We want a toy quadcopter for people of 14 and up who are buying their first drone. They'll fly it in the living room and the garden, learn flips, hit walls and land in long grass. It comes ready to fly with our existing 2.4 GHz handset and USB charger. That charger takes a single 3.7 V lithium cell outside the aircraft, so the battery has to come out by hand, without tools. I'm planning on 100,000 a year, and the aircraft alone should cost us no more than $9 to build.

With the rotors turning it should stay inside a 330 mm square, and the box leaves 50 mm of height. Keep it under 125 g ready to fly. I want 0.16 hours in the air on a charge, so a bit over nine and a half minutes. The battery people are assuming an average draw of about 14 W. Later we'll sell a kit of rotor guards, longer legs and a small camera, 18 g in all. It has to lift that too, though flips can wait until the kit is off. Leave somewhere to fix the guards and legs. It also needs lights you can see from below at dusk.

It should survive a 1 m drop onto a hard floor. If grass or a finger stops a rotor, nothing may burn out. Keep hair and grass out of the works as far as you can, and keep screws off the top, because that's the face people see. We have our own moulding shop and toolroom, a printing and packing line, and regular suppliers for turned, pressed, headed and die-cast metal, springs, extrusions, rubber, circuit boards, motors and batteries.

The designer's answer:

**What each rotor must lift**

1. **Mass.** I budget 98 g, but the pieces add up to about 111 g: mouldings of the body 47, motors 18, battery 16, rotors 14, electronics and screws 10, drive carriers 6. I size the drives on 111 g. Hover then takes 0.111 × 9.81 / 4 = 0.27 N a rotor, or 0.32 N with the 18 g kit. For flips I want full thrust of at least 1.5 times the bare weight.

2. **Cell.** 14 W × 0.16 h / 3.7 V = 605 mAh, so I take a 650 mAh cell, 25.5 × 43 × 9 mm.

**Large slow rotors from small fast motors**

3. **Rotor size.** I choose 135 mm propellers on a 160 mm square, 295 mm over the discs with 25 mm between them.
   - Direct drive: at equal thrust, speed goes as 1/diameter². At the motor's 28,750 rpm the propeller shrinks to about 54 mm, and ideal hover power rises by 135/54 = 2.5 times. The flight time is lost.
   - The largest rotor for the 330 mm square: about 160 mm on 170 mm centres. It saves 16 % of ideal power but turns 1.4 times slower. With the same pinion it needs a 105-tooth wheel, 32 mm across, as wide as my whole pod.

4. **Motor.** The $9 decides for brushed coreless motors, 8 × 20 mm, each switched by one transistor. Brushless motors with three-phase drivers would last longer but take too much of that sum.

5. **Gear stage.** Module 0.3, 12 and 75 teeth, gives 6.25:1 on 13.05 mm centres. The 23 mm wheel clears the pod's screw wells by about 0.5 mm.

6. **Torque and voltage.** I estimate 3 mN·m at 4,600 rpm to hover, and 5 mN·m at 5,900 rpm for 0.45 N, both still to be tested.
   - Full throttle asks 5 / 6.25 = 0.8 mN·m of the motor, at about 1.5 A with losses.
   - With 0.6 ohm and 15,000 rpm/V it needs 36,900/15,000 + 1.5 × 0.6 = 3.4 V. That leaves 0.3 V of the cell's 3.7 V for its own sag, the wires and the transistors at 6 A, still to be worked out. A 1 ohm winding would need 4.0 V.

**Holding the mesh in a thin shell**

7. **Motor beside the shaft.** The motor points down and the wheel runs under it, so the bearing tube stands beside the can. A motor hung below the gears would stack can 20, gears 3, tube 19 and propeller mount with its screw cap 17 mm: 59 mm against the 50 allowed.

8. **One carrier for both axes.** Pinion tip and wheel root are only 0.075 mm apart. If the shells held motor and bearings, several fits would add up in that gap. One moulding in PA6-GF30 holds both; the glass limits swelling in damp air. Three ears, screwed outside the wheel, fix it to the shells.

9. **Rotor shaft.** It is 1.96 mm, in two bronze bushes 17.3 mm apart between centres. Lift passes from its head through the gear hub to the lower bush. I set 50 N sideways at the propeller hub as the knock to survive. The hub is 14 mm above the bush, so 420 steel at 50 HRC (yield about 1,350 MPa) bends at 0.74 mm³ × 1,350 / 14 = 71 N. Soft stainless at 250 MPa would bend at 13 N. The acetal adapter above the shaft sees 50 × 6 / 4.9 = 61 MPa at the root of its hexagon or square, close to its yield even before the sharp corner there counts: it needs a fillet and more section, then a test.

10. **Propeller.** Polypropylene gives in a crash. A hexagon or a square carries the torque and one screw holds the lift, so a broken propeller is changed in a minute. The blades pass about 3 mm over the motor caps.
   - With one drive shape for both hands, a wrong propeller could be fitted. It would push down and throw the aircraft over at take-off. So the clockwise diagonal has hexagons, 3.6 mm across flats, and the other has squares of 3.4 mm with bevelled corners. Each is 0.4 to 0.5 mm too wide for the other's socket. A wrong propeller stops about 4 mm high, just out of its screw's reach; whether force can push it further is to be tested.
   - A polypropylene cap, pushed on a 6 mm collar of the hub, hides the screw. A gap of 0.4 mm under its edge lets a small blade prise it off.

**A closed body that still breathes**

11. **Two ABS shells, 0.9 mm thick.** An open frame with a canopy is lighter to tool but leaves the gears to hair and grass. The closed X covers them above and at the sides, and its depth stiffens the arms. Air enters by slots in each motor cap and leaves through 16 slots in each pod floor, 1.2 mm wide and about 140 mm² together. Windows 7 mm wide would pass more air, but also let grass straight up to the gears. Eighteen screws enter from below. The pods have guard sockets, and the legs plug into the screw wells of the feet.

12. **Battery bay.** The cell leaves downward through a hinged door with a thumb latch. A screwed lid would need a tool. The door swings 180° onto two ribs, so a careless push doesn't lever it off: 5 N at the tip puts 5 × 63 / 8.5 = 37 N on the ribs and (37 − 5) / 2 = 16 N on each pin. A foam pad, squeezed from 3 to 2.1 mm, holds the cell.

13. **Jammed rotor.** The board reads each motor's current, holds it to 1.6 A and stops all four after half a second at that limit. The winding then makes 1.6² × 0.6 = 1.5 W, and the 2 A plugs stay within rating. A hard climb on a full cell could reach that limit too and stop the rotors in the air, so the board must also check the voltage: 1 V in a jam, over 3 V in a climb.

14. **Wiring.** Motor and light pairs run along opposite sides of each arm, pinched in slotted ribs. The slide switch carries only the logic's 40 mA and turns on a main transistor, since all motors together can draw over 6 A. The 30 mm antenna lies inside the plastic shell. Each arm has one LED behind a clear cover in its belly.

**Making**

- Shells and door: ABS, injection moulded. Upper-shell openings all pull upward, so it needs no slides; the lower shell needs them for its hinge holes and catch window, the door for its pin holes.
- Carrier: PA6-GF30. Gear and the two kinds of propeller adapter: acetal. Propellers of two hands and screw caps: PP. Light cover: clear polystyrene. All injection moulded; at 200,000 to 400,000 a year each, steel tools pay.
- Rotor shaft: headed from wire, knurled, hardened, ground.
- Battery pad: die-cut adhesive foam. Boards: FR4, assembled by machine.
- Bought: motors, brass pinions, bushes, cell, connectors, switch, antenna, spring pins, 34 screws of 1.4 mm and 4 of 1.7 mm.

**Assembly and service**

1. Press bushes into the carrier and the gear on its shaft. Pass the shaft up through the bushes and press on the adapter: a hexagon where the motor will have red and blue leads, a square where it will have white and black.
2. Press the pinion on the motor and push the motor home.
3. Screw light covers and LED boards into the lower shell. Drop in the drives, like motors on each diagonal, and drive their outer screws.
4. Lower the board, threading the battery lead into the bay. Screw it down, lay the wires and plug them in.
5. Fit the upper shell, then the propellers with their screws, and push on the screw caps.
6. Plug in the cell outside the bay and tuck cell and connector in. Set the door in place, shut, and press in its hinge pins from the sides.

To change a motor, take off the propellers and upper shell, unplug the motor and pull it upward.

**Check against the brief**

- 330 mm square: met, 295 mm.
- 50 mm height: met, 46.3 mm to the screw caps, 46.8 mm with the shafts' end play.
- 125 g: about 111 g by count, to be weighed; 13 g over my own budget.
- 0.16 h: to be tested. At an estimated 3.9 A it uses 0.62 Ah, 96 % of the cell, so there is almost no reserve. Unless the draw proves lower, it needs a larger cell.
- About 14 W: 3.9 × 3.7 = 14.4 W, to be tested.
- 18 g kit: 1.8 N full thrust against 1.27 N weight, to be tested. Flight is shorter with it.
- Flips: about 1.65 times bare weight, perhaps 1.5 on a half-empty cell; to be tested.
- 1 m drop: not shown. At my 50 N on one hub it needs at least 1.1 J / 50 N = 22 mm of give, which blades and arms have to show by sum and test.
- Jammed rotor: to be tested.
- Battery out by hand: met in layout; the latch should need about 6.5 N, to be tested.
- Handset and charger: open until you give me the handset's protocol and the charger's plug.
- Guard and leg fixings: met, with two 2.4 mm peg holes and a screw hole in each pod and a well in each foot, 3.7 mm wide at its mouth and 3.1 mm at its end.
- Lights below: fitted, one in each arm; how well they show at dusk is to be tested.
- No screws on top: met to the eye. The shell's own top has none, and a push-on cap hides each of the four propeller screws; its grip at full speed is to be tested.
- Hair and grass: to be tested. The gears are covered above and at the sides, and the pod floors right below them open only in slots 1.2 mm wide. The motors' temperature has to be tested with these slots.
- $9: not costed; every piece has to be priced before release. Brushed motors, moulded gears and stock pinions serve it.
- Brush wear: open; I need the number of flights you expect, and the motors' life by test.
- Trade-off: the two drive shapes, which keep a propeller off the wrong diagonal, cost a second adapter mould.

design.py (build123d, millimetres) builds the pieces and their assembly, and ends with product, the parts list, where each made piece names the folder of its shop programs. Its other words: bodies: what moves as one, the first standing still; joins: how the copies of a body hold; joints: a tree, each at 0 in the pose drawn; after: joints that move first; holds_by: the pair that keeps a setting, or hand, or load; lifted: off the floor for this move; stops: copies that meet at the end of a range; couples: gears, screws, belts and cables; cables: drawn only; order: each copy with the way it comes from, and how far; show: about six seconds of the product at work; comes_out: pulls right out; limbs: a latch, tab or flap that bends as part of its piece; yearly: how many are made in a year; spec: the ratings, loads, sizes and flows of such a product; drives: what moves each axis; tools: tool points with their payload; balances: it walks, flies, swims or balances. Part 1 of 2:

FILE: design.py
"""Toy quadcopter: a two-part X shell with four geared brushed drives, a control board and a one-cell battery."""
from functools import cache
from math import acos, atan2, cos, degrees, exp, hypot, pi, radians, sin, sqrt, tan

from build123d import *


# ---- Layout. Heights count from the shells' parting line; "along" is measured along an arm from the centre, +y is forward.
ROTOR_SPACING = 160
ARM = ROTOR_SPACING / sqrt(2)
ARM_ANGLES = {"front left": 135, "front right": 45, "rear right": -45, "rear left": -135}
BLADE_ANGLES = {"front left": 31, "front right": 128, "rear right": 10, "rear left": 166}
CLOCKWISE = ("front left", "rear right")
BELLY = 18  # parting line above the floor
WALL, RIB, SHOW_RIB = 0.9, 0.7, 0.5  # the thin rib is the one behind the upper shell's smooth face
DRAFT, PIN_DRAFT, SKIN_DRAFT = 1, 0.6, 2
LEAD_IN = 0.3
KEEPER_GAP = 0.3  # over the motors, to the ribs that keep them in

# ---- Skin: half an arm, from the waist to the rotor axis.
WAIST_R, POD_R = 34.5, 16.2
WAIST_XY = WAIST_R / sqrt(2)
SKIN_SECTIONS = 44
# Along the ridge; rim along and across; upper height with its fullness across and up; the same three for the belly
SKIN_ROWS = [
    (0, WAIST_XY, WAIST_XY, 18, 0.61, 0.62, 15, 0.7, 0.71),
    (12, 29, 21, 17.4, 0.61, 0.55, 14.7, 0.7, 0.63),
    (23, 34.5, 18.6, 16, 0.6, 0.52, 13.9, 0.68, 0.6),
    (34, 41.5, 16.5, 14.1, 0.58, 0.52, 12.7, 0.66, 0.6),
    (46, 50.5, 14.4, 11.9, 0.58, 0.53, 11.3, 0.66, 0.6),
    (58, 60.5, 12.5, 10.1, 0.58, 0.54, 10, 0.66, 0.62),
    (70, 71, 10.8, 8.8, 0.58, 0.55, 9.1, 0.68, 0.64),
    (80, 80, 9.5, 8, 0.58, 0.56, 9.2, 0.7, 0.68),
    (88, 88, 8.8, 7.6, 0.58, 0.56, 11.3, 0.78, 0.76),
    (95, 95, 9.9, 7.4, 0.58, 0.56, 13.8, 0.88, 0.88),
    (101, 101, 12.6, 7.2, 0.58, 0.56, 14.5, 0.94, 0.94),
    (107, 107, 15.2, 7, 0.58, 0.56, 14.5, 0.95, 0.95),
    (ARM, ARM, POD_R, 7, 0.58, 0.56, 14.5, 0.95, 0.95),
]
DOME_TOP = SKIN_ROWS[0][3]

# ---- Gear stage
MODULE, PINION_TEETH, GEAR_TEETH = 0.3, 12, 75  # a stock pinion, without profile shift
PRESSURE_ANGLE, GEAR_ADDENDUM, BACKLASH = 20, 0.85, 0.05  # the addendum is in modules; the backlash comes off the moulded wheel
MOTOR_OFFSET = MODULE * (PINION_TEETH + GEAR_TEETH) / 2
PINION_W, PINION_BORE, PINION_Z = 3, 0.98, -11.8
GEAR_W, GEAR_WEB, GEAR_RIM_D, END_PLAY = 2, 0.9, 20, 0.5
GEAR_HUB_D, GEAR_HUB_H, GEAR_HOLES, GEAR_HOLE_D, GEAR_HOLE_R = 3.9, 2.7, 6, 5, 7.2

# ---- Motor, bushes, shaft and adapter
MOTOR_D, MOTOR_L, MOTOR_Z, MOTOR_SHAFT_D, MOTOR_SHAFT_OUT = 8, 20, -7.5, 1, 4.7  # 8 x 20 coreless can
MOTOR_NOSE_D, MOTOR_NOSE_H, MOTOR_LEAD = 2.6, 0.5, (-0.6, 1.6)
WINDING_OHMS, RPM_PER_VOLT = 0.6, 15000
BUSH_BORE, BUSH_D, BUSH_L = 2, 4, 2
PRESS, BUSH_PRESS = 0.08, 0.04  # interference of metal in plastic, on the diameter; the stiff filled nylon takes less round a bush
JOURNAL_D = BUSH_BORE - 0.04
KNURL_D, TIP_KNURL_L, SHAFT_L, SHAFT_HEAD_D, SHAFT_HEAD_H = JOURNAL_D + PRESS, 4.5, 30, 3.2, 0.7
ADAPTER_D, HEX_AF, HEX_L, HEX_PLAY = 4.2, 3.6, 5.3, 0.1
SQUARE_AF, SQUARE_BEVEL_AF = 3.4, 4.3  # drives the counterclockwise propellers; across its flats and its bevelled corners

# ---- Carrier
CARRIER_WALL, TUBE_D, TUBE_BORE, TUBE_TOP, SOCKET_TOP = 0.8, 5.7, 3.3, 11, 3
CARRIER_BOTTOM = MOTOR_Z - CARRIER_WALL
GEAR_Z = CARRIER_BOTTOM - END_PLAY - GEAR_HUB_H  # at rest; thrust lifts the gear's hub against the lower bush
EAR_R, EAR_ANGLE, END_EAR_R = 14.6, 137, 13.55  # three screws, all outside the main gear
EARS = [(EAR_R, EAR_ANGLE), (EAR_R, -EAR_ANGLE), (END_EAR_R, 0)]
EAR_D, EAR_L, EAR_T, EAR_PLAY, SPOKE_W, SPOKE_H, SPOKE_SHORT = 3.2, 5.5, 1.2, 0.15, 1, 5, 2.8
MOTOR_SOCKET_BORE, GRIP_RIBS, GRIP_RIB_W, SLIT_W, PINION_HOLE_D = MOTOR_D + 0.4, 6, 0.8, 1.2, 5.2

# ---- Propeller
PROP_D, PROP_Z, HUB_T, HUB_BLEND = 135, 25, 2, (5, 15)
LEADING_Y, TIP_TRAILING_Y, ROOT_CORNER, TIP_R, CORNER_R = -4.2, 6.7, (14, 13.1), 3, 2
ROOT_CURVE = [(10, 9.3), (5, 6.4), (0, 5), (-5, 4.4), (-10, 4.2)]
PITCH_AT_AXIS, PITCH_AT_TIP, CAMBER, PITCH_LINE = 15.5, 8.5, 0.014, -3
BLADE_T_ROOT, BLADE_T_TIP, BLADE_T_EDGE, BLADE_EDGE_R, THICKEST_Y, THICK_SPREAD = 1.4, 0.9, 0.75, 0.25, 1.5, 5
SLEEVE_D, SLEEVE_L, HUB_FLOOR, HEAD_RECESS_D, HEAD_SEAT = 6, 5, 1, 3.6, 0.3
COLLAR_D, COLLAR_TOP, SCREW_CAP_GRIP, SCREW_CAP_WALL = 6, 2.6, 1.2, 0.7  # the hub's collar carries a cap that hides the screw
ADAPTER_TOP = PROP_Z + HEAD_SEAT - HUB_FLOOR

# ---- Screws: self-tapping, cross recess
SCREW_D, PROP_SCREW_D, SCREW_L = 1.4, 1.7, 5
PILOT, PILOT_DEPTH, CLEAR_D, BOSS_D, WELL_D = 0.8, 4.6, 1.6, 2 * SCREW_D, 3.1  # the pilot is a share of the screw's diameter
FOOT_ALONG, NECK_ALONG = 48, 83
ARM_SCREWS, REAR_SCREWS = [(FOOT_ALONG, 0), (NECK_ALONG, 0)], [(-19, -35.5), (19, -35.5)]
EAR_SCREWS = [(ARM + r * cos(radians(a)), r * sin(radians(a))) for r, a in EARS[:2]]

# ---- Upper shell
CAP_TOP, CAP_R, CAP_FLARE, CAP_EDGE_R, TOWER_FOOT = 17, 9, 3, 1.9, 3
CAP_SLOT_ANGLES, CAP_SLOT_W, CAP_SLOT_FROM, CAP_SLOT_SILL = (48, 90, 138), 2, 6.3, 12
NOSE_R, NOSE_FLARE, NOSE_EDGE_R, TUBE_PLAY = 4.9, 4, 1.1, 0.3
NOSE_FUNNEL = 0.4  # leads the shaft tube into its hole
GUARD_OUT, GUARD_D, GUARD_FLOOR, GUARD_PEG, GUARD_PEG_D = 8.3, 4.6, 3.7, (5, 6.4), 2.4  # an optional guard takes two pegs and a 1.7 mm screw
GUARD_SLEEVE_D, GUARD_SLEEVE_Z = 3.6, 2.5
POD_SLOT, POD_SLOT_W, POD_SLOT_SILL = [(-10.2, 11.5), (-7, 13.1), (-3.7, 14.1)], 1, 1.8
POD_LINE_R, POD_LINE_ANGLE = 14, 55
VENTS = [((52.3, 8.8), (48.7, 13.9)), ((55.3, 9), (52.4, 13.1)), ((58.2, 9.2), (56.2, 12.3)), ((61.1, 9.5), (59.8, 11.6))]
VENT_W, VENT_SILL = 0.8, 2.2
LINE_W, LINE_DEPTH = 0.6, 0.25
LINES = [
    [(-52.5, 63), (-44, 45), (-36, 31.5), (-26.5, 16), (-14, -0.5), (-1.5, -14.5), (12, -26.5), (25.5, -36), (39.5, -42.5), (52.5, -46), (59.5, -46.5)],
    [(62.5, 51), (45.5, 43), (30, 34.5), (14.5, 24.5), (-0.5, 12), (-14, -0.5), (-25, -13), (-33.5, -24.5), (-40.5, -37.5), (-44, -49.5), (-45.5, -58.5)],
]
GATE_D, GATE_RING_D, GATE_RING_DEPTH = 1.4, 2.6, 0.12
DOME_RING_R, DOME_RIB_H, KEEPER_L = 11, 1.5, 3
RELIEF_D, RELIEF_DEPTH = 4.4, 0.2  # a ring round each boss thins the wall against sink marks

# ---- Lower shell
BAY_W, BAY_FRONT, BAY_REAR, BAY_CORNER_R, BAY_CEILING = 29.2, 31, -30, 0.6, -5.7
DECK = BAY_CEILING + WALL
BAY_WINDOW, BAY_RIB_Y, BAY_RIB_H, CELL_STOP_H, CELL_ROOM = (22, 39), (-11, 18), 1.2, 2.5, 44.2
FOOT_D = 5.6  # the optional legs plug into the feet's screw wells
SCALLOP_Z = -6.5  # below this the pods' screw wells are open to the side
WALL_RIB_ROWS, WALL_RIB_REACH, FINGER_H, FINGER_PLAY = (2, 3.3, 6, 8.3), 3, 1.2, 0.3
LANE, CLIP_CHEEK, CLIP_DEPTH, CLIP_MOUTH, CLIP_GRIP = 4.6, 1.6, 3, 0.6, 0.05  # slotted ribs pinch the wires beside each screw well
FLOOR_SLOTS = [((ARM + s * 1.6, y), (ARM + s * sqrt(9.8 ** 2 - y * y), y)) for y in (1.2, 3.6, 6, 8.4) for s in (1, -1)]  # narrow, to keep grass from the gears
BELLY_VENTS, BELLY_VENT_W = [((56 + 3.2 * k, 5.6), (54 + 3.4 * k, 9.4 - 0.6 * k)) for k in range(3)], 1.2

# ---- Battery and its door
CELL, CELL_Y = (25.5, 43, 9), 4.7
DOOR_PLAY, DOOR_INSET, DOOR_RAIL_H, DOOR_RAIL_T, DOOR_LIP_H, KNUCKLE_R, KNUCKLE_W = 0.3, 0.3, 5, 1, 1.2, 1.9, 3
HINGE_Y, HINGE_Z = BAY_FRONT - DOOR_PLAY - KNUCKLE_R, -BELLY + DOOR_INSET + KNUCKLE_R
HINGE_PIN_D, HINGE_PIN_L, HINGE_PLAY, HINGE_PAD_W, HINGE_PAD_T = 1.5, 6, 0.3, 4.4, 3.3
HINGE_SEAT_D = HINGE_PIN_D - 0.01  # the spring pin, 1.7 across when free, is drawn closed over its whole length
HORN_X, HORN_W, HORN_REACH, HORN_TOE = 13.7, 1.1, 8.5, 1.5  # the open door lies flat on two horns, this far from its hinge
DOOR_RIB = (1.5, 0.9)
DOOR_TOP = -BELLY + DOOR_INSET + WALL
LATCH_W, LATCH_T, LATCH_BEND, LATCH_GAP, LATCH_LEAN, LATCH_TRAVEL = 12, 1.1, (-26.9, -8.6), 1.4, 0.2, 8
BARB_W, BARB_Z, BARB_GRIP, BARB_H, BARB_RELIEF, BARB_LAND = 6, -15.1, 0.7, 2.8, 0.4, 0.35
CATCH_W, CATCH_H, CATCH_BAR, CATCH_PAD_T = BARB_W + 4 * DOOR_PLAY, 2, 1.2, 1.8
THUMB_Y, THUMB_H = -34.4, 3.6  # the latch's thumb tab stands free behind the catch bar
PAD, PAD_CORNER_R = (14, 16, 3), 2  # open-cell polyurethane foam, 5 kPa at the 30 % that the cell squeezes it

# ---- Lights
LAMP_ALONG, LAMP_SEAT, LAMP_L, LAMP_W, LAMP_DEPTH, LAMP_DRAFT, LAMP_EDGE_R = 65.5, -4, 14, 6, 5.6, 3, 1.4
LAMP_WALL, LAMP_FLANGE_W, LAMP_END, LAMP_PEG_X, LAMP_PEG_D = 0.8, 7.4, 2.1, 7.3, 1.3
LAMP_SCREWS = [(-10.5, 0), (10.5, 0)]
LED_BOARD_W, LED_BOARD_T, LED_BOARD_CORNER_R, LED_PADS, LED_PAD_HOLE = 5.6, 0.8, 1, [(-3.9, 1.05), (-3.9, -1.05)], 0.6

# ---- Control board, connectors and switch
BOARD, BOARD_CORNER_R, BOARD_HOLE, BOARD_HOLE_D = (34, 36, 1), 2, (14.3, 15.3), 1.7
ANTENNA_PAD, ANTENNA_HOLE_D = (0, 16.3), 0.6
# Pitch, socket length, width and height, pin row off centre, pin, board hole, mated height
POWER_PLUG = (2, 5.9, 4.5, 6, 0.55, 0.5, 0.75, 8)  # JST PH
SIGNAL_PLUG = (1.25, 4.25, 3.2, 4.2, -0.45, 0.32, 0.5, 5.7)  # Molex PicoBlade
PLUG_WALL, PLUG_FLOOR, PIN_TAIL = 0.5, 1.5, 2.6
MOTOR_SOCKET_AT, LED_SOCKET_AT = (13.8, 9), (9, 15.2)
SWITCH, SWITCH_X, SWITCH_FACE, SWITCH_PLAY, SWITCH_PIN_L = (8.6, 4.4, 4.7), -4, -31.8, 0.2, 2  # SK12D07, hung under the board
SWITCH_PINS = [(-4.1, 1.5), (-2, 0.9), (0, 0.9), (2, 0.9), (4.1, 1.5)]  # place and board hole of its frame lugs and pins
KNOB_W, KNOB_L = 2, 6
SLIDER, SWITCH_TRAVEL = (5, 2, 3), 2
SWITCH_Y, SWITCH_Z = SWITCH_FACE + SWITCH[1] / 2, -SWITCH[2] / 2
TONGUE_X, TONGUE_STEP = (-10.2, 13), (2.2, -24.8)  # the board's rear part, for the battery lead and the switch

# ---- Battery lead: it hangs from the board, and its socket comes out of the bay into the hand. Mated, the pair lies behind the cell.
CELL_PITCH, CELL_PIN_D, CELL_HOUSING, CELL_SOCKET_L, CELL_PLUG_L, CELL_PLUG_IN = 2, 1, (5.9, 4.5), 9, 7, 4.5
CELL_SOCKET_AT = (0.5, -21.1, DOOR_TOP + CELL_HOUSING[1] / 2)  # the middle of its mouth
LEAD_LANES = [CELL_SOCKET_AT[1] + s * CELL_PITCH / 2 for s in (1, -1)]  # plus and minus
LEAD_X, LEAD_HOLE_D, LEAD_BEND_R, LEAD_WINDOW = 11, 1.3, 3.3, (6.6, 6.6)  # the wires are threaded through the board, which takes their pull
SUPPLY_PADS, SUPPLY_HOLE_D = [(4, -19.5), (4, -22.7)], 1

ANTENNA_D, ANTENNA_L, ANTENNA_H, ANTENNA_BEND_R = 0.8, 30, 12, 5
MOTOR_WIRE, LED_WIRE, POWER_WIRE = 0.7, 0.6, 1.1
ON_FLOOR = (Align.CENTER, Align.CENTER, Align.MIN)


# ================================================================ shared features
def arms():
    return PolarLocations(0, 4, start_angle=45)


def on_arms(places):
    return [Vector(p).rotate(Axis.Z, a) for a in ARM_ANGLES.values() for p in places]


def motor_side(name):
    """The side of an arm on which its motor's wires run; the light's run on the other."""
    return 1 if name in CLOCKWISE else -1


def both_sides(x, y):
    return [(x, y), (x, -y)]


def post(d, z0, z1, draft=DRAFT, mode=Mode.ADD):
    """A round post or core pin, d across at z0, that widens by its draft toward z1."""
    h = abs(z1 - z0)
    radii = (d / 2, d / 2 + h * tan(radians(draft)))
    with Locations((0, 0, min(z0, z1))):
        if draft:
            Cone(*(radii if z1 > z0 else radii[::-1]), h, align=ON_FLOOR, mode=mode)
        else:
            Cylinder(d / 2, h, align=ON_FLOOR, mode=mode)


def slab(length, width, z0, z1, draft=PIN_DRAFT, corner=0, mode=Mode.ADD):
    """A rib or pad, length by width at z0, that widens by its draft toward z1."""
    with BuildSketch(Plane.XY.offset(z0), mode=Mode.PRIVATE) as plan:
        RectangleRounded(length, width, corner) if corner else Rectangle(length, width)
    add(extrude(plan.sketch, abs(z1 - z0), dir=(0, 0, z1 - z0), taper=-draft, mode=Mode.PRIVATE), mode=mode)


def bore(d, mouth, end, lead=LEAD_IN, angle=30):
    """A plain hole from the height of its mouth to that of its end, with a lead-in."""
    with BuildPart() as tool:
        post(d, mouth, end, 0)
        post(d, mouth + (lead if end > mouth else -lead), mouth, angle)
    add(tool.part, mode=Mode.SUBTRACT)


@cache
def skin_rates():
    """How fast each size changes at each row, on cubic splines that cross the waist and meet the pod without a crease."""
    first = [b - a for a, b in zip(*SKIN_ROWS[:2])]
    run, last = (first[1] - first[2]) / 2, ARM - SKIN_ROWS[-2][0]
    rates = [[first[0], run, -run, 0, 0, 1.2 * first[5], 0, 0, 1.2 * first[8]], *[[0] * 9] * (len(SKIN_ROWS) - 2), [last, last, *[0] * 7]]
    for k in [*range(1, len(SKIN_ROWS) - 1)] * 20:
        rates[k] = [(3 * (b - a) - p - q) / 4 for a, b, p, q in zip(SKIN_ROWS[k - 1], SKIN_ROWS[k + 1], rates[k - 1], rates[k + 1])]
    return rates


def skin_station(u):
    """The sizes at row number u, which may lie between two rows, and their rates."""
    k = min(int(u), len(SKIN_ROWS) - 2)
    t, ends = u - k, list(zip(*SKIN_ROWS[k:k + 2], *skin_rates()[k:k + 2]))
    return ([a + t * t * (3 - 2 * t) * (b - a) + t * (1 - t) ** 2 * p + t * t * (t - 1) * q for a, b, p, q in ends],
            [6 * t * (1 - t) * (b - a) + (1 - t) * (1 - 3 * t) * p + t * (3 * t - 2) * q for a, b, p, q in ends])


def skin_section(u, side, inset):
    """The curve from the rim to the ridge, above (side 1) or below (side -1) the parting line."""
    size, rate = skin_station(u)
    column = 3 if side > 0 else 6
    (height, across, rise), slope = size[column:column + 3], rate[column] / rate[0]
    inward = Vector(rate[2], -rate[1]).normalized()
    rim = Vector(size[1], size[2]) + inward * inset
    ridge = Vector(size[0], 0, height) + Vector(slope, 0, -1).normalized() * inset
    flank = rim + (inward * tan(radians(SKIN_DRAFT)) + Vector(0, 0, 1)) * rise * ridge.Z
    crown = ridge + Vector(rim.X - ridge.X, rim.Y, slope * (rim.X - ridge.X)) * across
    return Edge.make_bezier(*[(p.X, p.Y, side * p.Z) for p in (rim, flank, crown, ridge)])


@cache
def skin(side, inset=0):
    """One half of the X body, solid: a loft along each flank of each arm and a revolve round each pod's end."""
    stations = [(len(SKIN_ROWS) - 1) * sin(k * pi / 2 / SKIN_SECTIONS) ** 2 for k in range(SKIN_SECTIONS + 1)]
    sections = [skin_section(u, side, inset) for u in stations]
    flank = Shell.make_loft([Wire([s]) for s in sections]).face()
    pod_end = Face.revolve(sections[-1], -180, Axis((ARM, 0, 0), (0, 0, 1)))
    faces = [f.rotate(Axis.Z, a) for a in ARM_ANGLES.values() for f in (flank, flank.mirror(Plane.XZ), pod_end)]
    rim = [e for f in faces for e in f.edges() if e.length > 1 and abs((e @ 0.5).Z) < 1e-4]
    return Solid(Shell([*faces, Face(Wire(rim))])).fix()


def rim_places(u):
    """The rim of an arm at row u, on both sides, with x pointing inward."""
    size, rate = skin_station(u)
    return [Location((size[1], s * size[2], 0), degrees(atan2(-s * rate[1], rate[2]))) for s in (1, -1)]


def slanted_slots(ends, width):
    """Slots on both sides of an arm."""
    with BuildSketch() as plan:
        for (x0, y0), (x1, y1) in ends:
            with Locations(((x0 + x1) / 2, (y0 + y1) / 2)):
                SlotCenterToCenter(hypot(x1 - x0, y1 - y0), width, rotation=degrees(atan2(y1 - y0, x1 - x0)))
        mirror(about=Plane.XZ)
    return plan.sketch


# ================================================================ upper shell
def tower(inset):
    """The cap over a motor and the lower nose round the shaft tube, about the rotor axis."""
    with BuildPart() as cap:
        with Locations((-MOTOR_OFFSET, 0)):
            post(2 * (CAP_R - inset), CAP_TOP - inset, TOWER_FOOT, CAP_FLARE)
        fillet(cap.faces().sort_by(Axis.Z)[-1].edges(), CAP_EDGE_R - inset)
    with BuildPart() as nose:
        with BuildSketch(Plane.XY.offset(TOWER_FOOT)):
            SlotCenterPoint((-MOTOR_OFFSET / 2, 0), (0, 0), 2 * (NOSE_R - inset))
        extrude(amount=TUBE_TOP - inset - TOWER_FOOT, taper=NOSE_FLARE)
        fillet(nose.faces().sort_by(Axis.Z)[-1].edges(), NOSE_EDGE_R - inset)
        add(cap.part)
    return nose.part


@cache
def upper_body(inset=0):
    with BuildPart() as body:
        add(skin(1, inset))
        with arms(), Locations((ARM, 0)):
            add(tower(inset))
            with Locations((GUARD_OUT, 0)):
                post(GUARD_D + 2 * inset, GUARD_FLOOR - inset, TUBE_TOP, mode=Mode.SUBTRACT)
    return body.part


@cache
def upper_openings():
    """Vents, slots and holes of one arm."""
    with BuildPart() as cutters:
        extrude(Pos(0, 0, VENT_SILL) * slanted_slots(VENTS, VENT_W), TUBE_TOP, dir=(0, 0, 1), taper=-DRAFT)
        with BuildSketch(Plane((ARM, 0, POD_SLOT_SILL))):
            SlotArc(Edge.make_three_point_arc(*POD_SLOT), POD_SLOT_W)
            mirror(about=Plane.XZ)
        extrude(amount=TUBE_TOP, dir=(0, 0, 1))
        with BuildSketch(Plane((ARM - MOTOR_OFFSET, 0, CAP_SLOT_SILL))):
            with Locations(*[Rot(0, 0, s * a) for a in CAP_SLOT_ANGLES for s in (1, -1)]), Locations((CAP_SLOT_FROM, 0)):
                SlotOverall(CAP_R / 2, CAP_SLOT_W, align=(Align.MIN, Align.CENTER))
        extrude(amount=CAP_TOP)
        with Locations((ARM, 0)), Locations(*both_sides(*GUARD_PEG)):
            post(GUARD_PEG_D, GUARD_SLEEVE_Z, TUBE_TOP, PIN_DRAFT)
    return cutters.part


def on_dome(point, inset=0):
    return max((hit for hit, _ in skin(1, inset).find_intersection_points(Axis((point.X, point.Y, 0), (0, 0, 1)))), key=lambda p: p.Z)


def groove_section(point, across):
    """A V cutter that sinks into the dome at this point."""
    tip = on_dome(point) - Vector(0, 0, LINE_DEPTH)
    return Wire.make_polygon([tip, *(tip + (on_dome(point + across * s * LINE_W / 2) - tip) * 2 for s in (1, -1))])


def engraved_lines():
    """The two lines that cross on the dome, and the arc round each pod's end."""
    with BuildPart() as cutters:
        for points in LINES:
            line, stations = Edge.make_spline([Vector(p) for p in points]), [k / 60 for k in range(61)]
            add(Solid.make_loft([groove_section(line @ t, (line % t).rotate(Axis.Z, 90)) for t in stations]))
        rotor, outward = Vector(ROTOR_SPACING, ROTOR_SPACING) / 2, Vector(1, 0).rotate(Axis.Z, 45 - POD_LINE_ANGLE)
        arc = Solid.revolve(Face(groove_section(rotor + outward * POD_LINE_R, outward * 0.7)), 2 * POD_LINE_ANGLE, Axis(rotor, (0, 0, 1)))
        with PolarLocations(0, 4):
            add(arc)
    return cutters.part


@cache
def make_upper_shell():
    bosses = on_arms(ARM_SCREWS) + [Vector(p) for p in REAR_SCREWS]
    with BuildPart() as reliefs:
        with Locations(*bosses):
            post(RELIEF_D, 0, DOME_TOP, 0)
        add(skin(1, WALL - RELIEF_DEPTH), mode=Mode.INTERSECT)
    with BuildPart() as fittings:
        with BuildSketch(Plane.XY.offset(DOME_TOP)):
            with arms(), Locations((DOME_RING_R + SHOW_RIB / 2, 0)):
                Rectangle(FOOT_ALONG - DOME_RING_R, SHOW_RIB, align=(Align.MIN, Align.CENTER))
            Circle(DOME_RING_R + SHOW_RIB)
            Circle(DOME_RING_R, mode=Mode.SUBTRACT)
        extrude(amount=-DOME_TOP / 2, taper=PIN_DRAFT)
        add(skin(1, WALL + DOME_RIB_H), mode=Mode.SUBTRACT)
        with Locations(*bosses):
            post(BOSS_D, 0, DOME_TOP, PIN_DRAFT)
        with Locations(*on_arms(EAR_SCREWS)):
            post(BOSS_D, 0, TUBE_TOP / 2, PIN_DRAFT)
        with arms(), Locations((ARM, 0)):
            with Locations((GUARD_OUT, 0)):
                post(2 * PROP_SCREW_D, 0, GUARD_FLOOR)
            with Locations(*both_sides(*GUARD_PEG)):
                post(GUARD_SLEEVE_D, GUARD_SLEEVE_Z, TUBE_TOP)
            with Locations((MOTOR_D / 2 - 1 - MOTOR_OFFSET, 0)):  # keeps each motor in mesh
                slab(SHOW_RIB, KEEPER_L, CAP_TOP, MOTOR_Z + MOTOR_L + KEEPER_GAP, -PIN_DRAFT)
        add(upper_body(WALL / 2), mode=Mode.INTERSECT)
    with BuildPart() as shell:
        add(upper_body())
        add(upper_body(WALL), mode=Mode.SUBTRACT)
        add(reliefs.part, mode=Mode.SUBTRACT)
        add(fittings.part)
        with arms():
            add(upper_openings(), mode=Mode.SUBTRACT)
            with Locations((ARM, 0)):
                bore(TUBE_D + TUBE_PLAY, TUBE_TOP - WALL, CAP_TOP, NOSE_FUNNEL, 45)
            with Locations((ARM + GUARD_OUT, 0)):  # left free for the guard's screw
                bore(PILOT * PROP_SCREW_D, GUARD_FLOOR, 0)
        for at in bosses + on_arms(EAR_SCREWS):
            with Locations(at):  # cored up to the wall
                depth = on_dome(at, WALL).Z
                bore(PILOT * SCREW_D, 0, min(depth, PILOT_DEPTH))
                if depth > PILOT_DEPTH:
                    post(PILOT * SCREW_D, PILOT_DEPTH, depth, -PIN_DRAFT, mode=Mode.SUBTRACT)
        add(engraved_lines(), mode=Mode.SUBTRACT)
        for height, places in ((DOME_TOP, Locations((0, 0))), (CAP_TOP, PolarLocations(ARM - MOTOR_OFFSET, 4, start_angle=45))):  # gate marks
            with BuildSketch(Plane.XY.offset(height - GATE_RING_DEPTH)):
                with Locations(*places.local_locations):
                    Circle(GATE_RING_D / 2)
                    Circle(GATE_D / 2, mode=Mode.SUBTRACT)
            extrude(amount=1, mode=Mode.SUBTRACT)
    return shell.part


# ================================================================ lower shell
BAY_L, BAY_Y = BAY_FRONT - BAY_REAR, (BAY_FRONT + BAY_REAR) / 2
OPEN_DOOR_Z = HINGE_Z + KNUCKLE_R


def horn():
    """A rib ahead of the bay; only its toe touches the open door."""
    length = HINGE_Y + HORN_REACH - BAY_FRONT
    with BuildPart() as rib:
        with Locations((0, BAY_FRONT + length / 2)):
            slab(HORN_W, length, OPEN_DOOR_Z, DECK / 2)
        with Locations((0, BAY_FRONT + length / 2 - HORN_TOE)):
            slab(2 * HORN_W, length, OPEN_DOOR_Z + DOOR_PLAY, OPEN_DOOR_Z, 30, mode=Mode.SUBTRACT)
    return rib.part


def bay_pocket(inset):
    with BuildPart() as pocket:
        with BuildSketch(Plane((0, BAY_Y, -BELLY))):
            RectangleRounded(BAY_W + 2 * inset, BAY_L + 2 * inset, BAY_CORNER_R + inset)
        extrude(amount=BELLY + BAY_CEILING + inset, taper=DRAFT)
    return pocket.part


@cache
def lower_body(inset=0):
    """The belly less its battery bay and screw wells; the outside also has the bay's rim, hinge and catch pads, horns and feet."""
    with BuildPart() as body:
        add(skin(-1, inset))
        if not inset:
            with Locations((0, BAY_Y)):
                slab(BAY_W + 2 * WALL, BAY_L + 2 * WALL, -BELLY, DECK, DRAFT, BAY_CORNER_R + WALL)
            with Locations((0, HINGE_Y)):
                slab(BAY_W + 2 * HINGE_PAD_T, HINGE_PAD_W, -BELLY, DECK, DRAFT, BAY_CORNER_R)
            with Locations((0, BAY_FRONT + WALL)):  # the door swings through under the front wall
                slab(BAY_W, 4 * WALL, OPEN_DOOR_Z + DOOR_PLAY, -BELLY, DRAFT, mode=Mode.SUBTRACT)
            with Locations((HORN_X, 0), (-HORN_X, 0)):
                add(horn())
            with Locations((0, BAY_REAR)):
                slab(LATCH_W + 5, 2 * CATCH_PAD_T, -BELLY, DECK, DRAFT, BAY_CORNER_R)
            with arms(), Locations((FOOT_ALONG, 0)):
                post(FOOT_D, -BELLY, DECK)
        add(bay_pocket(inset), mode=Mode.SUBTRACT)
        with arms():
            with Locations(*ARM_SCREWS):
                post(WELL_D + 2 * inset, inset - WALL, -BELLY - 1, mode=Mode.SUBTRACT)
            with Locations(*EAR_SCREWS):
                post(WELL_D + 2 * inset, inset - WALL - EAR_T, -BELLY, PIN_DRAFT, mode=Mode.SUBTRACT)
            with Locations((ARM, 0)), Locations(*ear_places(EARS[:2])), Locations((WELL_D, 0)):
                slab(2 * WELL_D, WELL_D + 2 * inset, SCALLOP_Z + inset, -BELLY, mode=Mode.SUBTRACT)
        with Locations(*REAR_SCREWS):
            post(WELL_D + 2 * inset, inset - WALL, -BELLY, mode=Mode.SUBTRACT)
    return body.part


def knob_notch():
    with BuildPart() as notch:
        with Locations((SWITCH_X, -WAIST_R)):
            slab(KNOB_W + SWITCH_TRAVEL + 2 * DOOR_PLAY, 2 * (WAIST_R + SWITCH_FACE), SWITCH_Z - KNOB_W / 2 - DOOR_PLAY, 0, 3)
    return notch.part


def catch_window():
    with BuildPart() as window:
        with Locations((0, BAY_REAR - CATCH_PAD_T / 2)):
            slab(CATCH_W, CATCH_PAD_T + 2 * WALL, BARB_Z - 0.05, BARB_Z + CATCH_H, 0)
    return window.part


def ear_places(ears):
    """Ears of a carrier, about the rotor axis, with x pointing outward."""
    return [Rot(0, 0, angle) * Pos(r, 0) for r, angle in ears]


def ear_pocket():
    """Takes an ear of the carrier from above; it is open toward the rotor axis."""
    with BuildPart() as pocket:
        with BuildSketch(Plane.XY.offset(-EAR_T)) as plan:
            SlotCenterPoint((-WELL_D / 2, 0), (0, 0), EAR_D + EAR_PLAY)
        extrude(amount=EAR_T)
        extrude(Pos(0, 0, EAR_T / 2) * plan.sketch, EAR_T / 2, taper=-30)
        with Locations((-WALL - WELL_D / 2, 0)):
            slab(WELL_D, WELL_D + 2 * WALL, -EAR_T, 0, 0)
    return pocket.part


def end_boss_core():
    """Hollows the boss at the end of a pod from below, up to its pilot."""
    with BuildPart() as core:
        with Locations((ARM + END_EAR_R, 0)):
            post(PILOT * SCREW_D, -EAR_T - PILOT_DEPTH, -BELLY)
    return core.part


def wire_clips():
    """Where a pair of wires is pinched, and their diameter."""
    for name, angle in ARM_ANGLES.items():
        side = motor_side(name)
        for along, across, wire in ((NECK_ALONG, side, MOTOR_WIRE), (FOOT_ALONG, side, MOTOR_WIRE), (FOOT_ALONG, -side, LED_WIRE)):
            yield Rot(0, 0, angle) * Pos(along, 0) * Rot(0, 0, 90 * across) * Pos(LANE, 0), wire


def wire_slot(wire):
    half = (wire - CLIP_GRIP) / 2
    with BuildPart() as slot:
        with BuildSketch(Plane.XZ):
            Polygon(*[(s * x, z) for s in (1, -1) for x, z in [(half, -CLIP_DEPTH), (half, -CLIP_MOUTH), (half + CLIP_MOUTH, 0)][::s]], align=None)
        extrude(amount=RIB, both=True)
    return slot.part


@cache
def make_lower_shell():
    with BuildPart() as fittings:
        with arms():
            with Locations(*[p for u in WALL_RIB_ROWS for p in rim_places(u)]), Locations((WALL_RIB_REACH / 2, 0)):
                slab(WALL_RIB_REACH, RIB, 0, -BELLY)
            with Locations((LAMP_ALONG, 0)), Locations(*LAMP_SCREWS):
                post(BOSS_D, LAMP_SEAT, -BELLY, PIN_DRAFT)
            with Locations((ARM + END_EAR_R, 0)):  # carries the outer ear, and is tied to the wall
                post(BOSS_D, -EAR_T, -BELLY, PIN_DRAFT)
                with Locations((BOSS_D / 2, 0)):
                    slab(BOSS_D, BOSS_D - RIB, -EAR_T, -BELLY)
        with Locations(*[place * Pos((CLIP_CHEEK - LANE) / 2, 0) for place, _ in wire_clips()]):
            slab(LANE + CLIP_CHEEK, RIB, 0, -BELLY)
        with GridLocations(2 * BOARD_HOLE[0], 2 * BOARD_HOLE[1], 2, 2):
            post(BOSS_D, 0, -BELLY, PIN_DRAFT)
        with Locations(*[(SWITCH_X + s * ((SWITCH[0] + WALL) / 2 + SWITCH_PLAY), SWITCH_FACE) for s in (1, -1)]):  # carry the board's tongue, and take the thumb's push on the switch
            slab(WALL, 2 * SWITCH[1], 0, -BELLY)
        add(lower_body(WALL / 2), mode=Mode.INTERSECT)
    with BuildPart() as shell:
        add(lower_body())
        add(lower_body(WALL), mode=Mode.SUBTRACT)
        add(fittings.part)
        with arms():
            with Locations(*EAR_SCREWS):  # collars that locate the carrier
                post(WELL_D + 2 * WALL, -EAR_T, 0, 0)
            with Locations((ARM, 0)), Locations(*ear_places(EARS[:2])):
                add(ear_pocket(), mode=Mode.SUBTRACT)
        for place, wire in wire_clips():
            add(place * wire_slot(wire), mode=Mode.SUBTRACT)
        finger = WALL + FINGER_PLAY
        with arms(), Locations(*[p for u in WALL_RIB_ROWS for p in rim_places(u)]), Locations(((finger + WALL_RIB_REACH) / 2, 0)):  # locate the upper shell
            slab(WALL_RIB_REACH - finger, RIB, 0, FINGER_H, -5)
        with Locations(*[(s * (BAY_W - BAY_RIB_H) / 2, y) for s in (1, -1) for y in BAY_RIB_Y]):  # guide the cell and stop the door
            slab(BAY_RIB_H, RIB, DOOR_TOP + DOOR_RAIL_H, BAY_CEILING + WALL / 2)
        with Locations((0, CELL_Y + (CELL_ROOM + WALL) / 2), (0, CELL_Y - (CELL_ROOM + WALL) / 2)):
            slab(LATCH_W, WALL, BAY_CEILING - CELL_STOP_H, BAY_CEILING + WALL / 2)
        with Locations((SWITCH_X, SWITCH_Y)):  # lead-in for the switch
            slab(SWITCH[0] + 2 * SWITCH_PLAY - 0.2, SWITCH[1], -2 * LEAD_IN, 0, 30, mode=Mode.SUBTRACT)
        add(knob_notch(), mode=Mode.SUBTRACT)
        with Locations((LEAD_X - 1, CELL_SOCKET_AT[1] - LEAD_IN)):  # the battery lead's socket passes through
            slab(*LEAD_WINDOW, BAY_CEILING, DECK, 0, 1, mode=Mode.SUBTRACT)
        with Locations((0, CELL_Y)):
            slab(*BAY_WINDOW, BAY_CEILING, DECK, 0, 3, mode=Mode.SUBTRACT)
        add(catch_window(), mode=Mode.SUBTRACT)
        with Locations((0, BAY_REAR - CATCH_PAD_T / 2)):  # the thumb tab passes under the catch bar
            slab(LATCH_W + 1, CATCH_PAD_T + 2 * WALL, BARB_Z - CATCH_BAR, -BELLY, 5, mode=Mode.SUBTRACT)
        with Locations(*[Pos(0, HINGE_Y, HINGE_Z) * Rot(0, turn, 0) for turn in (90, -90)]):
            bore(HINGE_SEAT_D, BAY_W / 2 + HINGE_PAD_T + 0.1, BAY_W / 2 - 1, 0.4)
        with BuildSketch(mode=Mode.PRIVATE) as windows:
            with Locations((LAMP_ALONG, 0)):
                SlotOverall(LAMP_L - 0.1, LAMP_W - 0.1)
            add(slanted_slots(BELLY_VENTS + FLOOR_SLOTS, BELLY_VENT_W))
        with arms():
            add(extrude(windows.sketch, BELLY, dir=(0, 0, -1), mode=Mode.PRIVATE), mode=Mode.SUBTRACT)
            with Locations(*ARM_SCREWS, *EAR_SCREWS):
                post(CLEAR_D, 0, DECK, 0, mode=Mode.SUBTRACT)
            with Locations((LAMP_ALONG, 0)), Locations(*LAMP_SCREWS):
                bore(PILOT * SCREW_D, LAMP_SEAT, LAMP_SEAT - PILOT_DEPTH + LAMP_WALL / 2)
            with Locations((ARM + END_EAR_R, 0)):
                bore(PILOT * SCREW_D, -EAR_T, -EAR_T - PILOT_DEPTH)
            add(end_boss_core(), mode=Mode.SUBTRACT)
        with Locations(*REAR_SCREWS):
            post(CLEAR_D, 0, DECK, 0, mode=Mode.SUBTRACT)
        with GridLocations(2 * BOARD_HOLE[0], 2 * BOARD_HOLE[1], 2, 2):
            bore(PILOT * SCREW_D, 0, -PILOT_DEPTH)
    return shell.part


# ================================================================ battery door, about its hinge
DOOR_W, BARB_WINDOW = BAY_W - 2 * DOOR_PLAY, (BARB_W + 2 * DOOR_PLAY, 2)
DOOR_SIDE = Plane.YZ.shift_origin((0, -HINGE_Y, -HINGE_Z))  # side view, in the shell's y and z


def latch_width():
    """The latch's drafted sides."""
    with BuildPart() as room:
        with Locations((0, BAY_REAR - HINGE_Y, -HINGE_Z)):
            slab(LATCH_W, 12, -BELLY, BAY_CEILING, -DRAFT)
    return room.part


@cache
def make_battery_door():
    (y, z), gap, bottom, leg = LATCH_BEND, LATCH_GAP / 2, DOOR_TOP - WALL, BAY_REAR + DOOR_PLAY
    with BuildPart() as latch:
        with BuildSketch(DOOR_SIDE) as spring:
            with BuildLine():
                Polyline((y - gap - LATCH_T, z), (leg, BARB_Z), (leg, bottom + LATCH_T), (THUMB_Y + LATCH_T + 0.1, bottom + LATCH_T), (THUMB_Y + LATCH_T, bottom + THUMB_H),
                         (THUMB_Y + 0.1, bottom + THUMB_H), (THUMB_Y, bottom), (leg + LATCH_T, bottom), (leg + LATCH_T + LATCH_LEAN, BARB_Z), (y - gap, z))
                ThreePointArc((y - gap, z), (y, z + gap), (y + gap, z))
                Polyline((y + gap, z), (y + gap + LATCH_LEAN, bottom), (y + gap + LATCH_T + LATCH_LEAN, bottom), (y + gap + LATCH_T, z))
                ThreePointArc((y + gap + LATCH_T, z), (y, z + gap + LATCH_T), (y - gap - LATCH_T, z))
            make_face()
            fillet([v for v in spring.vertices() if v.X < THUMB_Y + 2 * LATCH_T and v.Y > bottom + WALL], LEAD_IN)
        extrude(amount=LATCH_W, both=True)
        add(latch_width(), mode=Mode.INTERSECT)
        with Locations((0, leg - BARB_WINDOW[1] / 2 - HINGE_Y, -HINGE_Z)):  # the tool forms the barb through this window
            slab(*BARB_WINDOW, bottom, bottom + LATCH_T, 0, mode=Mode.SUBTRACT)
        with BuildSketch(DOOR_SIDE):
            Polygon((leg + 0.6, BARB_Z), (leg + 0.6, BARB_Z + BARB_H), (BAY_REAR - BARB_GRIP, BARB_Z + BARB_RELIEF + BARB_LAND), (BAY_REAR - BARB_GRIP, BARB_Z + BARB_RELIEF), (leg, BARB_Z), align=None)
        extrude(amount=BARB_W / 2, both=True)
    with BuildPart() as door:
        with BuildSketch(Plane.XY.offset(-KNUCKLE_R)) as plan:
            Rectangle(DOOR_W, HINGE_Y - leg, align=(Align.CENTER, Align.MAX))
            fillet(plan.vertices().group_by(Axis.Y)[0], BAY_CORNER_R)
            with Locations((0, y + gap + LATCH_LEAN - HINGE_Y)):
                Rectangle(LATCH_W + 2, BAY_L, align=(Align.CENTER, Align.MAX), mode=Mode.SUBTRACT)
        extrude(amount=WALL)
        with BuildSketch(Plane.YZ):  # curled front edge
            Circle(KNUCKLE_R)
            Circle(KNUCKLE_R - WALL, mode=Mode.SUBTRACT)
            Rectangle(KNUCKLE_R, KNUCKLE_R, align=(Align.MIN, Align.MAX), mode=Mode.INTERSECT)
            with Locations((KNUCKLE_R, 0)):
                Rectangle(WALL, DOOR_LIP_H, align=(Align.MAX, Align.MIN))
        extrude(amount=DOOR_W / 2, both=True)
        with BuildSketch(Plane.YZ.offset(DOOR_W / 2), Plane.YZ.offset(KNUCKLE_W - DOOR_W / 2)):
            Circle(KNUCKLE_R)
            Rectangle(KNUCKLE_R, KNUCKLE_R, align=(Align.MAX, Align.MAX))
        extrude(amount=-KNUCKLE_W)
        rail = HINGE_Y - leg - 2 * BAY_CORNER_R
        with Locations(*[(s * (DOOR_W - DOOR_RAIL_T - 0.1) / 2, -rail / 2) for s in (1, -1)]):  # stiffening rails
            slab(DOOR_RAIL_T, rail, WALL - KNUCKLE_R, WALL - KNUCKLE_R + DOOR_RAIL_H, -PIN_DRAFT)
        with Locations((0, y + gap + LATCH_LEAN + DOOR_RIB[0] / 2 + 0.1 - HINGE_Y)):  # ties the latch to the rails
            slab(DOOR_W - WALL, DOOR_RIB[0], WALL - KNUCKLE_R, WALL - KNUCKLE_R + DOOR_RIB[1], -DRAFT)
        with Locations(Rot(0, 90, 0), Rot(0, -90, 0)):
            bore(HINGE_PIN_D + HINGE_PLAY, DOOR_W / 2, DOOR_W / 2 - KNUCKLE_W)
        add(latch.part)
    return door.part


def make_battery_pad():
    with BuildPart() as pad:
        with BuildSketch():
            RectangleRounded(*PAD[:2], PAD_CORNER_R)
        extrude(amount=PAD[2])
    return pad.part


# ================================================================ drive
@cache
def make_carrier():
    """Motor socket and shaft tube on three deep spokes, about the rotor axis."""
    grow = tan(radians(PIN_DRAFT)) * 2
    with BuildPart() as carrier:
        with Locations(*ear_places(EARS)), Locations(((EAR_D - EAR_L) / 2, 0)):
            slab(EAR_L, EAR_D, 0, -EAR_T, 0, EAR_D / 2 - 0.01)
        for r, angle in EARS:
            length = r - SPOKE_SHORT if angle else r - BOSS_D / 2 - LEAD_IN
            with Locations(Rot(0, 0, angle) * Pos(length / 2, 0)):
                slab(length, SPOKE_W, 0, -SPOKE_H, -PIN_DRAFT)
        tie = MOTOR_OFFSET * sin(radians(EAR_ANGLE))
        with Locations(*[Pos(-MOTOR_OFFSET, 0) * Rot(0, 0, s * (EAR_ANGLE - 90)) * Pos(tie / 2, 0) for s in (1, -1)]):  # tie the socket to the spokes
            slab(tie, CARRIER_WALL, 0, 1 - SPOKE_H, -PIN_DRAFT)
        for tube_end, socket_end in ((TUBE_TOP, SOCKET_TOP), (CARRIER_BOTTOM, CARRIER_BOTTOM)):
            post(TUBE_D + grow * (TUBE_TOP - abs(tube_end)), tube_end, 0, PIN_DRAFT)
            with Locations((-MOTOR_OFFSET, 0)):
                post(MOTOR_SOCKET_BORE + 2 * CARRIER_WALL + grow * (-CARRIER_BOTTOM - abs(socket_end)), socket_end, 0, PIN_DRAFT)
            with Locations((-MOTOR_OFFSET / 2, 0)):
                slab(MOTOR_OFFSET, SPOKE_W, 0, socket_end * 0.75, -PIN_DRAFT)
        chamfer(carrier.faces().sort_by(Axis.Z)[-1].edges(), LEAD_IN)
        with Locations((-MOTOR_OFFSET, 0)):
            post(MOTOR_SOCKET_BORE, MOTOR_Z, SOCKET_TOP, PIN_DRAFT, mode=Mode.SUBTRACT)
            with PolarLocations(MOTOR_D / 2, GRIP_RIBS, start_angle=180 / GRIP_RIBS):  # ribs that grip the can
                slab(CARRIER_WALL, GRIP_RIB_W, MOTOR_Z, SOCKET_TOP, 0)
            with Locations((PRESS / 2, 0)):  # the ribs toward the tube set the mesh; the jaws beside the slit spring and press the can on them
                bore(MOTOR_D - PRESS, SOCKET_TOP, MOTOR_Z, 0.6)
            post(PINION_HOLE_D, MOTOR_Z, CARRIER_BOTTOM, 0, mode=Mode.SUBTRACT)
            with Locations((-MOTOR_D / 2, 0)):
                slab(MOTOR_D / 2, SLIT_W, CARRIER_BOTTOM, SOCKET_TOP, DRAFT, mode=Mode.SUBTRACT)
        for mouth, inward in ((TUBE_TOP, -1), (CARRIER_BOTTOM, 1)):
            seat = mouth + inward * BUSH_L
            bore(BUSH_D - BUSH_PRESS, mouth, seat)
            post(TUBE_BORE - grow * (TUBE_TOP - BUSH_L), 0, seat, PIN_DRAFT, mode=Mode.SUBTRACT)
        with Locations(*ear_places(EARS)):
            post(CLEAR_D, 0, -EAR_T, 0, mode=Mode.SUBTRACT)
    return carrier.part


def spur_outline(teeth, addendum, thinned):
    """An involute spur gear, with radial flanks under its base circle; the first tooth lies on +x."""
    alpha, pitch_r = radians(PRESSURE_ANGLE), MODULE * teeth / 2
    base_r, root_r, tip_r = pitch_r * cos(alpha), pitch_r - MODULE * 1.25, pitch_r + MODULE * addendum
    thick, start_r = MODULE * pi / 2 - thinned, max(base_r, root_r)

    def half(r):
        roll = acos(min(base_r / r, 1))
        return thick / 2 / pitch_r + tan(alpha) - alpha - tan(roll) + roll

    def at(r, angle):
        return r * cos(angle), r * sin(angle)

    edges = []
    for k in range(teeth):
        middle, pitch = 2 * pi * k / teeth, 2 * pi / teeth
        for s in (-1, 1):
            radii = [start_r + (tip_r - start_r) * f for f in (0, 0.15, 0.5, 1)]
            edges.append(Edge.make_spline([Vector(at(r, middle + s * half(r))) for r in radii]))
            if start_r > root_r:
                edges.append(Edge.make_line(at(root_r, middle + s * half(start_r)), at(start_r, middle + s * half(start_r))))
        edges.append(Edge.make_three_point_arc(*[at(tip_r, middle + s * half(tip_r)) for s in (-1, 0, 1)]))
        edges.append(Edge.make_three_point_arc(*[at(root_r, middle + a) for a in (half(start_r), pitch / 2, pitch - half(start_r))]))
    return Face(Wire(edges))


@cache
def make_main_gear():
    with BuildPart() as gear:
        extrude(spur_outline(GEAR_TEETH, GEAR_ADDENDUM, BACKLASH), GEAR_W, dir=(0, 0, 1))
        for face in (0, GEAR_W):
            post(GEAR_RIM_D, (GEAR_W + (GEAR_WEB if face else -GEAR_WEB)) / 2, face, 5, mode=Mode.SUBTRACT)
        post(GEAR_HUB_D, 0, GEAR_HUB_H, 0)
        with PolarLocations(GEAR_HOLE_R, GEAR_HOLES):
            post(GEAR_HOLE_D, 0, GEAR_W, 0, mode=Mode.SUBTRACT)
        bore(KNURL_D - PRESS, 0, GEAR_HUB_H)
    return gear.part


GEAR_SEAT_L, JOURNAL_END = GEAR_HUB_H - 0.2, SHAFT_L - TIP_KNURL_L


def make_rotor_shaft():
    """Headed under the gear, knurled for gear and adapter, hardened; the journal is ground on over the tip's knurl, which must pass the bushes."""
    # Both knurls are drawn plain, at their crests
    with BuildPart() as shaft:
        with BuildSketch(Plane.XZ) as profile:
            Polygon((0, -SHAFT_HEAD_H), (SHAFT_HEAD_D / 2, -SHAFT_HEAD_H), (SHAFT_HEAD_D / 2, 0), (KNURL_D / 2, 0), (KNURL_D / 2, GEAR_SEAT_L), (JOURNAL_D / 2, GEAR_SEAT_L),
                    (JOURNAL_D / 2, SHAFT_L - LEAD_IN), (JOURNAL_D / 2 - 0.2, SHAFT_L), (0, SHAFT_L), align=None)
            fillet(profile.vertices().group_by(Axis.X)[-1].sort_by(Axis.Y)[0], 0.3)
        revolve(axis=Axis.Z)
    return shaft.part


ADAPTER_L = ADAPTER_TOP - TUBE_TOP


def drive_shape(square, play=0):
    """A hexagon for clockwise propellers and a bevelled square for the others; neither fits the other's socket."""
    if square:
        Rectangle(SQUARE_AF + play, SQUARE_AF + play)
        Rectangle(SQUARE_BEVEL_AF + play, SQUARE_BEVEL_AF + play, rotation=45, mode=Mode.INTERSECT)
    else:
        RegularPolygon((HEX_AF + play) / 2, 6, major_radius=False)


@cache
def propeller_adapter(square):
    with BuildPart() as adapter:
        post(ADAPTER_D, 0, ADAPTER_L - HEX_L, PIN_DRAFT)
        with BuildSketch(Plane.XY.offset(ADAPTER_L - HEX_L)):
            drive_shape(square)
        extrude(amount=HEX_L, taper=PIN_DRAFT)
        chamfer(adapter.faces().sort_by(Axis.Z)[-1].edges(), LEAD_IN)
        bore(JOURNAL_D - PRESS / 2, 0, JOURNAL_END + GEAR_Z - TUBE_TOP)
        post(JOURNAL_D - PRESS, 0, SHAFT_L + GEAR_Z - TUBE_TOP, 0, mode=Mode.SUBTRACT)
        bore(PILOT * PROP_SCREW_D, ADAPTER_L, ADAPTER_L - PILOT_DEPTH)
        post(HEX_AF / 3, 0, ADAPTER_L, 0, mode=Mode.SUBTRACT)
    return adapter.part


def make_hexagon_adapter():
    return propeller_adapter(False)


def make_square_adapter():
    return propeller_adapter(True)


# ================================================================ propellers
def blade_point(x, y):
    """Height of the camber surface and thickness of a clockwise propeller."""
    r, across = abs(x) / (PROP_D / 2), y if x >= 0 else -y
    t = min(max((abs(x) - HUB_BLEND[0]) / (HUB_BLEND[1] - HUB_BLEND[0]), 0), 1)
    blend, mid_chord = t * t * (3 - 2 * t), (LEADING_Y + ROOT_CORNER[1] + (TIP_TRAILING_Y - ROOT_CORNER[1]) * r) / 2
    pitch = radians(PITCH_AT_AXIS + (PITCH_AT_TIP - PITCH_AT_AXIS) * r)
    drop = tan(pitch) * (across - PITCH_LINE) + CAMBER * ((across - mid_chord) ** 2 - (PITCH_LINE - mid_chord) ** 2)
    crest = BLADE_T_ROOT + (BLADE_T_TIP - BLADE_T_ROOT) * r
    thick = BLADE_T_EDGE + (crest - BLADE_T_EDGE) * exp(-((across - THICKEST_Y) / THICK_SPREAD) ** 2)
    return -blend * drop, HUB_T + blend * (thick - HUB_T)


def blade_curve(x, share, span):
    """The chordwise curve at x, a share of the thickness above the camber surface."""
    ys = [span * k / 6 for k in range(-6, 7)]
    return Edge.make_spline([Vector(x, y, z + share * t) for y in ys for z, t in [blade_point(x, y)]], parameters=ys)


BLADE_STATIONS = [2.5 * k for k in range(-29, 30)]


@cache
def clockwise_propeller(square):
    sections = []
    for x in BLADE_STATIONS:
        top, bottom = (blade_curve(x, share, ROOT_CORNER[1] + 1) for share in (0.5, -0.5))
        sections.append(Wire([top, Edge.make_line(top @ 1, bottom @ 1), bottom, Edge.make_line(bottom @ 0, top @ 0)]))
    with BuildPart() as propeller:
        add(Solid.make_loft(sections))
        with BuildSketch(Plane.XY.offset(-10)) as plan:
            with BuildLine():
                for s in (1, -1):
                    Polyline([(s * x, s * y) for x, y in ((-ROOT_CURVE[-1][0], LEADING_Y), (PROP_D / 2, LEADING_Y), (PROP_D / 2, TIP_TRAILING_Y), ROOT_CORNER)])
                    Spline([(s * x, s * y) for x, y in (ROOT_CORNER, *ROOT_CURVE)], tangents=[(-s * 0.7, -s * 0.7), (-s, 0)])
            make_face()
            fillet([v for v in plan.vertices() if abs(v.X) > PROP_D / 4], TIP_R)
            fillet([v for v in plan.vertices() if abs(v.Y) > ROOT_CORNER[1] - 0.1], CORNER_R)
        extrude(amount=20, dir=(0, 0, 1), mode=Mode.INTERSECT)
        fillet([edge for face in propeller.faces().sort_by(SortBy.AREA)[-2:] for edge in face.edges()], BLADE_EDGE_R)
        socket_top = HEAD_SEAT - HUB_FLOOR
        post(SLEEVE_D, socket_top - SLEEVE_L, 0)
        post(COLLAR_D, 0, COLLAR_TOP, 0)
        with BuildSketch(Plane.XY.offset(socket_top - SLEEVE_L)):
            drive_shape(square, HEX_PLAY)
        extrude(amount=SLEEVE_L, taper=PIN_DRAFT, mode=Mode.SUBTRACT)
        post(SQUARE_AF if square else HEX_AF, socket_top - SLEEVE_L + 0.7, socket_top - SLEEVE_L, 30, mode=Mode.SUBTRACT)
        post(HEAD_RECESS_D, HEAD_SEAT, COLLAR_TOP, 3, mode=Mode.SUBTRACT)
        post(PROP_SCREW_D + 0.2, socket_top, HEAD_SEAT, 0, mode=Mode.SUBTRACT)
    return propeller.part


def make_propeller_cw():
    return clockwise_propeller(False)


@cache
def make_propeller_ccw():
    with BuildPart() as propeller:
        add(clockwise_propeller(True))
        mirror(about=Plane.XZ, mode=Mode.REPLACE)
    return propeller.part


@cache
def make_screw_cap():  # its mouth is at z = 0
    with BuildPart() as cap:
        post(COLLAR_D + 2 * SCREW_CAP_WALL, SCREW_CAP_GRIP + SCREW_CAP_WALL, 0)
        fillet(cap.faces().sort_by(Axis.Z)[-1].edges(), 0.5)
        bore(COLLAR_D - PRESS, 0, SCREW_CAP_GRIP)
    return cap.part


# ================================================================ lights and boards
LAMP_FLANGE_L = 2 * (LAMP_SCREWS[1][0] + LAMP_END)


def lamp_cup(inset):
    with BuildPart() as cup:
        with BuildSketch():
            SlotOverall(LAMP_L - 2 * inset, LAMP_W - 2 * inset)
        extrude(amount=inset - LAMP_DEPTH, taper=LAMP_DRAFT)
        fillet(cup.faces().sort_by(Axis.Z)[0].edges(), LAMP_EDGE_R - inset)
    return cup.part


@cache
def make_light_cover():
    with BuildPart() as cover:
        add(lamp_cup(0))
        with BuildSketch():
            RectangleRounded(LAMP_FLANGE_L, LAMP_FLANGE_W, LAMP_END)
            SlotOverall(LAMP_L - 2 * LAMP_WALL, LAMP_W - 2 * LAMP_WALL, mode=Mode.SUBTRACT)
            with Locations(*LAMP_SCREWS):
                Circle(CLEAR_D / 2, mode=Mode.SUBTRACT)
        extrude(amount=LAMP_WALL)
        add(lamp_cup(LAMP_WALL), mode=Mode.SUBTRACT)
        with Locations((LAMP_PEG_X, 0)):
            post(LAMP_PEG_D - 0.35, LAMP_WALL + LED_BOARD_T + 0.5, LAMP_WALL, 5)
    return cover.part


def make_led_board():
    with BuildPart() as board:
        with BuildSketch():
            RectangleRounded(LAMP_FLANGE_L, LED_BOARD_W, LED_BOARD_CORNER_R)
            with Locations(*LAMP_SCREWS):
                Circle(BOARD_HOLE_D / 2, mode=Mode.SUBTRACT)
            with Locations((LAMP_PEG_X, 0)):
                Circle(LAMP_PEG_D / 2, mode=Mode.SUBTRACT)
            with Locations(*LED_PADS):
                Circle(LED_PAD_HOLE / 2, mode=Mode.SUBTRACT)
        extrude(amount=LED_BOARD_T)
    return board.part


CORNERS = {name: (round(sqrt(2) * cos(radians(a))), round(sqrt(2) * sin(radians(a)))) for name, a in ARM_ANGLES.items()}
MOTOR_SOCKETS = {name: Location((sx * MOTOR_SOCKET_AT[0], sy * MOTOR_SOCKET_AT[1], BOARD[2]), 90 * sx) for name, (sx, sy) in CORNERS.items()}
LED_SOCKETS = {name: Location((sx * LED_SOCKET_AT[0], sy * LED_SOCKET_AT[1], BOARD[2]), 90 - 90 * sy) for name, (sx, sy) in CORNERS.items()}


def poles(plug, z=0):
    """Plus and minus of a connector, about the middle of its socket."""
    return [Vector(s * plug[0] / 2, plug[4], z) for s in (-1, 1)]


def make_control_board():
    with BuildPart() as board:
        with BuildSketch() as plan:
            (left, right), (step_x, step_y), rear = TONGUE_X, TONGUE_STEP, -BOARD[1] / 2
            RectangleRounded(*BOARD[:2], BOARD_CORNER_R)
            Polygon((left, rear), (left, SWITCH_FACE), (step_x, SWITCH_FACE), (step_x, step_y), (right, step_y), (right, rear), align=None)
            fillet([v for v in plan.vertices() if v.Y < rear + 0.1 and left - 0.1 < v.X < right + 0.1], BOARD_CORNER_R / 2)
            with GridLocations(2 * BOARD_HOLE[0], 2 * BOARD_HOLE[1], 2, 2):
                Circle(BOARD_HOLE_D / 2, mode=Mode.SUBTRACT)
            for plug, sockets in ((POWER_PLUG, MOTOR_SOCKETS), (SIGNAL_PLUG, LED_SOCKETS)):
                with Locations(*[(place * Pos(pole)).position for place in sockets.values() for pole in poles(plug, -BOARD[2])]):
                    Circle(plug[6] / 2, mode=Mode.SUBTRACT)
            with Locations(*SUPPLY_PADS):
                Circle(SUPPLY_HOLE_D / 2, mode=Mode.SUBTRACT)
            with Locations(*[(LEAD_X, y) for y in LEAD_LANES]):
                Circle(LEAD_HOLE_D / 2, mode=Mode.SUBTRACT)
            for x, hole in SWITCH_PINS:
                with Locations((SWITCH_X + x, SWITCH_Y)):
                    Circle(hole / 2, mode=Mode.SUBTRACT)
            with Locations(ANTENNA_PAD):
                Circle(ANTENNA_HOLE_D / 2, mode=Mode.SUBTRACT)
        extrude(amount=BOARD[2])
    return board.part
